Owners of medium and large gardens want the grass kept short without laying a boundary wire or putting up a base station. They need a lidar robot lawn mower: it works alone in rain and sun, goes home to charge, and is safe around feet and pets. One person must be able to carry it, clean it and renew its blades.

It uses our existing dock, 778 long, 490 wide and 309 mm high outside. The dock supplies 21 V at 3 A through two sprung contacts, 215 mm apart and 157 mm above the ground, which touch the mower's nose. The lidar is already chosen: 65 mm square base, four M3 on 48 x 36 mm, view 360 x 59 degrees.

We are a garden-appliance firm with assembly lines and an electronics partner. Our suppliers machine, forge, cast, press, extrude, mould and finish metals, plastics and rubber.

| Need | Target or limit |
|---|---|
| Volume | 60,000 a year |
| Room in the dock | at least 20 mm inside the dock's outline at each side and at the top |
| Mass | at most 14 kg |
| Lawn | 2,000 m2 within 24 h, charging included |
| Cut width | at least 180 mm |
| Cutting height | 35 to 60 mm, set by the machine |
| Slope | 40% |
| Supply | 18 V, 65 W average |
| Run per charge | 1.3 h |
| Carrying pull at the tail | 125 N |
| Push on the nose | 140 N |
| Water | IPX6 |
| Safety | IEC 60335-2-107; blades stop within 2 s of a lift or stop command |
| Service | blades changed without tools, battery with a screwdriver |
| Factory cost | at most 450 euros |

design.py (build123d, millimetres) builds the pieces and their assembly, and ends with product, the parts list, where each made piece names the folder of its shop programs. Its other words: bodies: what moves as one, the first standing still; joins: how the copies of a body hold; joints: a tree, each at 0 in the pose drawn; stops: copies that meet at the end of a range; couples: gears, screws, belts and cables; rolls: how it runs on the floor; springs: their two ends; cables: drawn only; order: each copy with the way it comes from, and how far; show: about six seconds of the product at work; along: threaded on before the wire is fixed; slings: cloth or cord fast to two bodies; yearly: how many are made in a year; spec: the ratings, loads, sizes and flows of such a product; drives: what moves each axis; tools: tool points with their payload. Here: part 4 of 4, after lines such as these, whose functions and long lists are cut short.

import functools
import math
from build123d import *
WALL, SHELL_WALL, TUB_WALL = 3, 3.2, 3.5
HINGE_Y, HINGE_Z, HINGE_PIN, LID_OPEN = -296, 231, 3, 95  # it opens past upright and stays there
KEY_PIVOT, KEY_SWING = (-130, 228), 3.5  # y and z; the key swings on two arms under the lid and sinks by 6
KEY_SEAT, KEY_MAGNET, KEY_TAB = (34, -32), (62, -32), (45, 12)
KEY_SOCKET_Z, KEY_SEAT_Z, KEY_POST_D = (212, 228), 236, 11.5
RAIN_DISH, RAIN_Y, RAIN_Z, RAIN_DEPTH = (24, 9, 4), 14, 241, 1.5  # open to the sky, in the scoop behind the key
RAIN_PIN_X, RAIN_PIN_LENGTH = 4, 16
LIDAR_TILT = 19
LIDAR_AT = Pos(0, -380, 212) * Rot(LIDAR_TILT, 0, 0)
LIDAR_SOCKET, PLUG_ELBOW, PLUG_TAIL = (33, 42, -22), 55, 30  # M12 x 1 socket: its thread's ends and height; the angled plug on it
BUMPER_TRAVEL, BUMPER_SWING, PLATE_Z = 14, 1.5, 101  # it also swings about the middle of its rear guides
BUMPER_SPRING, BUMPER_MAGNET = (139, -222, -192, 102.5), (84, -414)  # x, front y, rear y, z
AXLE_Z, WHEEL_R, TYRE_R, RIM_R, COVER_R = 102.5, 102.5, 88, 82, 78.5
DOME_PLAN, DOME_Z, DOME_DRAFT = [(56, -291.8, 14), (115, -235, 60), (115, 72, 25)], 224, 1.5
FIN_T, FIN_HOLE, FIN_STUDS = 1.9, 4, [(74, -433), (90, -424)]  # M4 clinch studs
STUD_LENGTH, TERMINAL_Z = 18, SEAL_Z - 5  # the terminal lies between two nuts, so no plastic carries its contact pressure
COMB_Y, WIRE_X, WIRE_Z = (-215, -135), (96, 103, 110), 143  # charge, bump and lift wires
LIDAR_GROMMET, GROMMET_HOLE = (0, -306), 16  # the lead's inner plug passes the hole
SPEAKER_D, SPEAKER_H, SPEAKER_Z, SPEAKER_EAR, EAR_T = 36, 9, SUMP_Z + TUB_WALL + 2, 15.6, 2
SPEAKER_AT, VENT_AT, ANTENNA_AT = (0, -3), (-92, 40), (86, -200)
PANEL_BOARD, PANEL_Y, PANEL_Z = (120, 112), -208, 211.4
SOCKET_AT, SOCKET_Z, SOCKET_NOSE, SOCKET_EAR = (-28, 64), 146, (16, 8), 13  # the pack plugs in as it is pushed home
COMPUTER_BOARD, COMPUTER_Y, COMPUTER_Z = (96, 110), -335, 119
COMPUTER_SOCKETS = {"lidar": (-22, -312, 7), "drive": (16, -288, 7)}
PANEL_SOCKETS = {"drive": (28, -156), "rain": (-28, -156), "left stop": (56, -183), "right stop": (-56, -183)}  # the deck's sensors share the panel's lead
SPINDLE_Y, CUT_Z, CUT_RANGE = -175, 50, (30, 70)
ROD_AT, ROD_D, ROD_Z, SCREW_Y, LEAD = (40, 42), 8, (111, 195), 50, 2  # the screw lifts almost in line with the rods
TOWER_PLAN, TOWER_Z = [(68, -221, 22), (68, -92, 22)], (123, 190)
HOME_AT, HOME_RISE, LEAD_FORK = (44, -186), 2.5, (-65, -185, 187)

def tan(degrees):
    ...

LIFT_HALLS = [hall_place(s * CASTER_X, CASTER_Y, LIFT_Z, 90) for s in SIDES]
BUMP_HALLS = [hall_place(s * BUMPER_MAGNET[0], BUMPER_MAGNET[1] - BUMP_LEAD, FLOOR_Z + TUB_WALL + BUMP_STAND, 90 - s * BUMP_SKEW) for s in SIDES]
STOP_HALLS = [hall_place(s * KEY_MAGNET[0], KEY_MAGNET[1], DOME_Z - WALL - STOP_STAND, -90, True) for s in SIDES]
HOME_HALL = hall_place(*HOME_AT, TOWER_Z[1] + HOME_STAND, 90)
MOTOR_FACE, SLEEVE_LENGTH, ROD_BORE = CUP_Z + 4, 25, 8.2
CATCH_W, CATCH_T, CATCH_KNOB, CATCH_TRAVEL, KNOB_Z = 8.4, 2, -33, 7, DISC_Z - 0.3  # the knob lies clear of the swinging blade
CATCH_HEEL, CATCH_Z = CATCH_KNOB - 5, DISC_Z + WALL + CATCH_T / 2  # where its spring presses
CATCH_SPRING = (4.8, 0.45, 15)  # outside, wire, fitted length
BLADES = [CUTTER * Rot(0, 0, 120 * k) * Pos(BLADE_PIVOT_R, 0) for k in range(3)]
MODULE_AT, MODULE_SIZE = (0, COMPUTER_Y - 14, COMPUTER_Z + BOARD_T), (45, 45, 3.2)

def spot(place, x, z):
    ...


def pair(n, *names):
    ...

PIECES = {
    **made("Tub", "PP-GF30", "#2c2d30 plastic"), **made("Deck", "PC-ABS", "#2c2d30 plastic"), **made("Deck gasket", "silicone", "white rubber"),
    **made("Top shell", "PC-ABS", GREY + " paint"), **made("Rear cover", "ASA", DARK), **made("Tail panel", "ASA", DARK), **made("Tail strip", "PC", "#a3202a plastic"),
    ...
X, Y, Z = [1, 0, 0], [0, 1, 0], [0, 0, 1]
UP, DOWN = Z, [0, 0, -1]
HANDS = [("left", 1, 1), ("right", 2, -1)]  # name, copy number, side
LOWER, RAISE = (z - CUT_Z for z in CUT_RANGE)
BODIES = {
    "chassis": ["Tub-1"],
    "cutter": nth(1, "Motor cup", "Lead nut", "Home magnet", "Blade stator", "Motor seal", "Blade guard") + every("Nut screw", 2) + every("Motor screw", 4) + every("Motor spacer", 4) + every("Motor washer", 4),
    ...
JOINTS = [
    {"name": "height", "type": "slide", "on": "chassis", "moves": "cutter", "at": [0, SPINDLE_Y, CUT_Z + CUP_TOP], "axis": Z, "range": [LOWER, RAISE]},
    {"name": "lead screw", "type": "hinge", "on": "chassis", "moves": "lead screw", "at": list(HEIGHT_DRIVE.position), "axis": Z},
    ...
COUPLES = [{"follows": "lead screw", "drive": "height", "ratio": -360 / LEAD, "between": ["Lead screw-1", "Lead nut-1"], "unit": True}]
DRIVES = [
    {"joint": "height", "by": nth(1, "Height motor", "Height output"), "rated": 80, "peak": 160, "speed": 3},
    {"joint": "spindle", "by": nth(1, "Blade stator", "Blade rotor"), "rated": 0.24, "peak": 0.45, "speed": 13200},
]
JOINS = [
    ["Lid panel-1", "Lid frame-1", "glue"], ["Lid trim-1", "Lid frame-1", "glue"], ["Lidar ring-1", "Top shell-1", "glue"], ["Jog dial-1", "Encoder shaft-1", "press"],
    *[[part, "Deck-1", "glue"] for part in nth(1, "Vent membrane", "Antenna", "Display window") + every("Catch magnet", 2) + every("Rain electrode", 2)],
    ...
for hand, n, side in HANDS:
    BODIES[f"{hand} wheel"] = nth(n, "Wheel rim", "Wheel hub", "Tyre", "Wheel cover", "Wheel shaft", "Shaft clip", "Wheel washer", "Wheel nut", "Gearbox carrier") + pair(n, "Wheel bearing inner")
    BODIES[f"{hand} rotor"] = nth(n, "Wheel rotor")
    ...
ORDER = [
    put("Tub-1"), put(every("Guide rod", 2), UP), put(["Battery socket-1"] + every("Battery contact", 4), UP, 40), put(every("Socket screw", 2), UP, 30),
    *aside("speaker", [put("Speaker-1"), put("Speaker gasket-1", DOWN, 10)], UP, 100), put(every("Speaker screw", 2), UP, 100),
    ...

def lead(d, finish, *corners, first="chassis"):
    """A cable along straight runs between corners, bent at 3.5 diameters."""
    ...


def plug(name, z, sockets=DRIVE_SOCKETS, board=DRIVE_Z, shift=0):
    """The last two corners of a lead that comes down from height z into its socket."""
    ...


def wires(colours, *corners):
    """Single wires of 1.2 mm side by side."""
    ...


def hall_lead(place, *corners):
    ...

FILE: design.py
# Supply rails
#   18 V   battery, 15 to 21 V, through its protection board, a 20 A fuse and the main transistor: 3.6 A mowing, 17.6 A with every motor at its peak
#          the power key turns it on and the controller holds it on; when it is off, nothing draws on the pack
#   fins   21 V 3 A from the dock's charger, through a diode, a shunt and the charge transistor; they also feed the 5 V converter, so a flat pack is charged
#   5 V    step-down converter on the drive board, 3 A: computer, Hall switches, motor sensors
#   3.3 V  regulator on the drive board, 0.3 A: microcontroller, stop logic, display, dial and keys
# Without the processor, the stop key cuts all motors, and both casters hanging for 0.1 s cut the blade alone, so that the mower can back away;
# either shorts the blade's motor to brake it, and stays latched until the mower is started again.
# Drivers and inputs, all on the drive board but for the lidar and the antenna
#   battery                         fuse, main transistor, thermistor input    2.5 mm2 wires, 23 A plug
#   wheel motors, 4.2 A peak each   three-phase bridge, shunt, Hall inputs     5 mm lead, 8-way 5 A plug
#   blade motor, 8 A peak           three-phase bridge, shunt, Hall inputs     5 mm lead, 110 free from the motor to its fork, 8-way 9 A plug
#   height motor, 0.6 A peak        H-bridge and pulse input                   3 mm lead, 5-way plug
#   lift, bump, home                five Hall boards, one input each           three wires each, 3-way plugs
#   speaker                         transistor stage                           two wires, 2-way plug
#   display, dial and keys          SPI and key inputs                         5 mm lead to the panel board
#   stop key, rain electrodes       two Hall inputs; analogue input            wires to the panel board, and on through its lead
#   computer board                  fused 18 V, 5 V and serial line            4 mm lead
#   lidar, 6.5 W                    18 V and Ethernet from the computer board  5 mm lead through the grommet
#   antenna                         computing module                           1.2 mm coaxial lead
# Each lead from the deck to the tub has a loop, and is plugged in with the deck held 150 above the tub.
LIDAR_PLUG = (LIDAR_AT * Pos(0, PLUG_ELBOW, LIDAR_SOCKET[2] - PLUG_TAIL)).position
PANEL_LEAD_Z = PANEL_Z - 2.4
CABLES = [
    *[lead(d, colour, (SOCKET_AT[0] - 4 * k, SOCKET_AT[1], SOCKET_Z + 7), (SOCKET_AT[0] - 4 * k, SOCKET_AT[1], 183 + 5 * k), *plug("battery", 183 + 5 * k, shift=3 * k))
      for k, d, colour in ((1, 3.2, "red"), (0, 1.2, "yellow"), (-1, 3.2, "black"))],
    lead(5, "black", (14, LEAD_FORK[1], CUT_Z + MOTOR_FACE + 60), LEAD_FORK, (-84, *LEAD_FORK[1:]), (-84, -100, 196), *plug("blade", 196), first="cutter"),
    lead(3, "black", (0, SPINDLE_Y + SCREW_Y + 66, TOWER_Z[1] + 12.5), (0, -40, TOWER_Z[1] + 12.5), (0, -40, 178), *plug("height", 178)),
    lead(5, "black", LIDAR_PLUG, (*LIDAR_GROMMET, LIDAR_PLUG.Z - (LIDAR_GROMMET[1] - LIDAR_PLUG.Y) / tan(LIDAR_TILT)), (*LIDAR_GROMMET, 132), (0, -240, 132), (-56, -240, 140),
         *plug("lidar", 149, COMPUTER_SOCKETS, COMPUTER_Z)),
    lead(4, "black", *plug("computer", 180)[::-1], (92, -88, 180), (92, -215, 172), (50, -250, 146), *plug("drive", 146, COMPUTER_SOCKETS, COMPUTER_Z)),
    lead(5, "grey", *[(PANEL_SOCKETS["drive"][0], PANEL_SOCKETS["drive"][1] + run, z) for run, z in ((4, PANEL_LEAD_Z), (16, PANEL_LEAD_Z), (50, 205), (200, 205))],
         (70, 44, 205), (70, -20, 200), *plug("panel", 196)),
    *wires(("red", "black"), (*SPEAKER_AT, SPEAKER_Z + SPEAKER_H), (*SPEAKER_AT, 141), (82, 26, 141), (82, 26, 168), *plug("speaker", 168)),
    lead(1.2, "black", (ANTENNA_AT[0], ANTENNA_AT[1] - 20, DOME_Z - WALL - 0.5), (ANTENNA_AT[0], ANTENNA_AT[1] - 24, 200), (76, -240, 142), (62, -290, 130), (62, -394, 130), (34, -394, 130),
         (34, -335, 122.4), (MODULE_SIZE[0] / 2, -335, 122.4)),
    *hall_lead(HOME_HALL, (58, -130, 197), (70, -90, 194), *plug("home", 190)),
]
for hand, n, side in HANDS:
    (stop_x, stop_y), (rain_x, rain_y) = PANEL_SOCKETS[f"{hand} stop"], PANEL_SOCKETS["rain"]
    CABLES += [
        lead(5, "black", (side * 84, 0, AXLE_Z + 21), (side * 106, 0, 158), (side * 106, -4, 190), *plug(f"{hand} wheel", 190)),
        *hall_lead(LIFT_HALLS[n - 1], (side * WIRE_X[2], -250, WIRE_Z), (side * WIRE_X[2], -60, WIRE_Z), (side * 96, -38, 172), *plug(f"{hand} lift", 172)),
        *hall_lead(BUMP_HALLS[n - 1], (side * 110, -380, 128), (side * 92, -364, 130), (side * WIRE_X[1], -250, WIRE_Z), (side * WIRE_X[1], -72, WIRE_Z), (side * 92, -56, 168), *plug(f"{hand} bump", 168)),
        *hall_lead(STOP_HALLS[n - 1], (side * 74, -110, PANEL_LEAD_Z), (side * 74, stop_y, PANEL_LEAD_Z), (stop_x + side * 4, stop_y, PANEL_LEAD_Z)),
        lead(1.2, "blue", (side * RAIN_PIN_X, RAIN_Y, RAIN_Z - RAIN_PIN_LENGTH), (side * RAIN_PIN_X, RAIN_Y, 212), (side - 22, -10, 212), (side - 22, -120, 210),
             *[(rain_x + side * 0.65, rain_y + run, PANEL_LEAD_Z) for run in (16, 4)]),
    ]


def fin_lead(side, colour, *corners):
    x, y = FIN_STUDS[0]
    run = [(x - 12, y, TERMINAL_Z + 0.4), (8, y, 140), (8, -405, 134), (72, -405, 134), (72, -300, 138), (WIRE_X[0], -250, WIRE_Z), (WIRE_X[0], -60, WIRE_Z), (108, -26, 147)]
    return lead(2.4, colour, *[(side * x, y, z) for x, y, z in run], *corners)


CABLES += [fin_lead(1, "red", (108, 48, 147), (92, 56, 196), *plug("charge", 196, shift=2)), fin_lead(-1, "black", (-108, 30, 147), (-96, 40, 178), *plug("charge", 178, shift=-2))]

product = {
    "name": "Lidar robot lawn mower",
    "yearly": 60000,
    "pieces": PIECES,
    "bodies": BODIES,
    "joins": JOINS,
    "joints": JOINTS,
    "couples": COUPLES,
    "drives": DRIVES,
    "tools": [{"on": "Blade disc-1", "at": [0, SPINDLE_Y, CUT_Z], "payload_kg": 0}],
    "stops": [
        {"joint": "height", "at": LOWER, "between": ["Motor cup-1", "Tub-1"]}, {"joint": "height", "at": RAISE, "between": ["Motor cup-1", "Height tower-1"]},
        *[{"joint": "bumper.slide", "at": end, "between": ["Bumper frame-1", "Tub-1"]} for end in (0, BUMPER_TRAVEL)],
        *[{"joint": f"catch {n}", "at": end, "between": [f"Blade catch-{n}", other]} for n in (1, 2, 3) for end, other in ((0, f"Blade pin-{n}"), (CATCH_TRAVEL, "Blade disc-1"))],
        {"joint": "stop key", "at": 0, "between": ["Stop key-1", "Top shell-1"]}, {"joint": "stop key", "at": KEY_SWING, "between": ["Stop key-1", "Deck-1"]},
        {"joint": "lid", "at": 0, "between": ["Lid frame-1", "Deck-1"]}, {"joint": "lid", "at": LID_OPEN, "between": ["Lid frame-1", "Deck-1"]},
    ],
    "springs": [
        *[{"copy": f"Key spring-{n}", "from": ["chassis", [side * KEY_SEAT[0], KEY_SEAT[1], KEY_SOCKET_Z[0]]], "to": ["stop key", [side * KEY_SEAT[0], KEY_SEAT[1], KEY_SEAT_Z]]} for _, n, side in HANDS],
        *[{"copy": f"Catch spring-{n}", "from": ["disc", spot(place, CATCH_HEEL - CATCH_SPRING[2], CATCH_Z)], "to": [f"catch {n}", spot(place, CATCH_HEEL, CATCH_Z)]} for n, place in enumerate(BLADES, 1)],
        *[{"copy": f"Bumper spring-{n}", "from": ["bumper", [side * BUMPER_SPRING[0], BUMPER_SPRING[1], BUMPER_SPRING[3]]], "to": ["chassis", [side * BUMPER_SPRING[0], *BUMPER_SPRING[2:]]]} for _, n, side in HANDS],
    ],
    "cables": CABLES,
    "slings": [["Bellows-1", "chassis", "cutter"]],  # a rubber bellows that is clamped to both and stops nothing
    "rolls": {"along": [0, -1, 0], "wheels": [[f"{hand} wheel", f"Tyre-{n}"] for hand, n, _ in HANDS] + [[f"{hand} caster", *pair(n, "Caster shell")] for hand, n, _ in HANDS]},
    "order": ORDER,
    "show": [
        {"move": {"lid": LID_OPEN}, "seconds": 0.8}, {"move": {"dial": 120}, "seconds": 0.5}, {"move": {"lid": 0, "height": LOWER}, "seconds": 1},
        {"move": {"roll": 600, "spindle": -3600}, "seconds": 2.5, "steady": True}, {"move": {"bumper.slide": BUMPER_TRAVEL}, "seconds": 0.3},
        {"move": {"roll": 450, "bumper.slide": 0, "height": RAISE, "spindle": -4680}, "seconds": 1}, {"move": {"stop key": KEY_SWING}, "seconds": 0.3},
    ],
    "spec": {"size": [643, 436.5, 261], "grams": 12600, "volts": 18, "watts": 65, "run_hours": 1.3, "ip": 6, "loads": [
        {"on": "Top shell-1", "newtons": 125, "way": UP, "at": [0, 90, 246]},  # carried by the tail
        {"on": "Bumper skirt-1", "newtons": 140, "way": Y, "at": [0, -503, 88]},  # both wheels push at their peak
        *[{"joint": f"{hand} wheel", "newton_metres": 7} for hand, _, _ in HANDS]]},
}
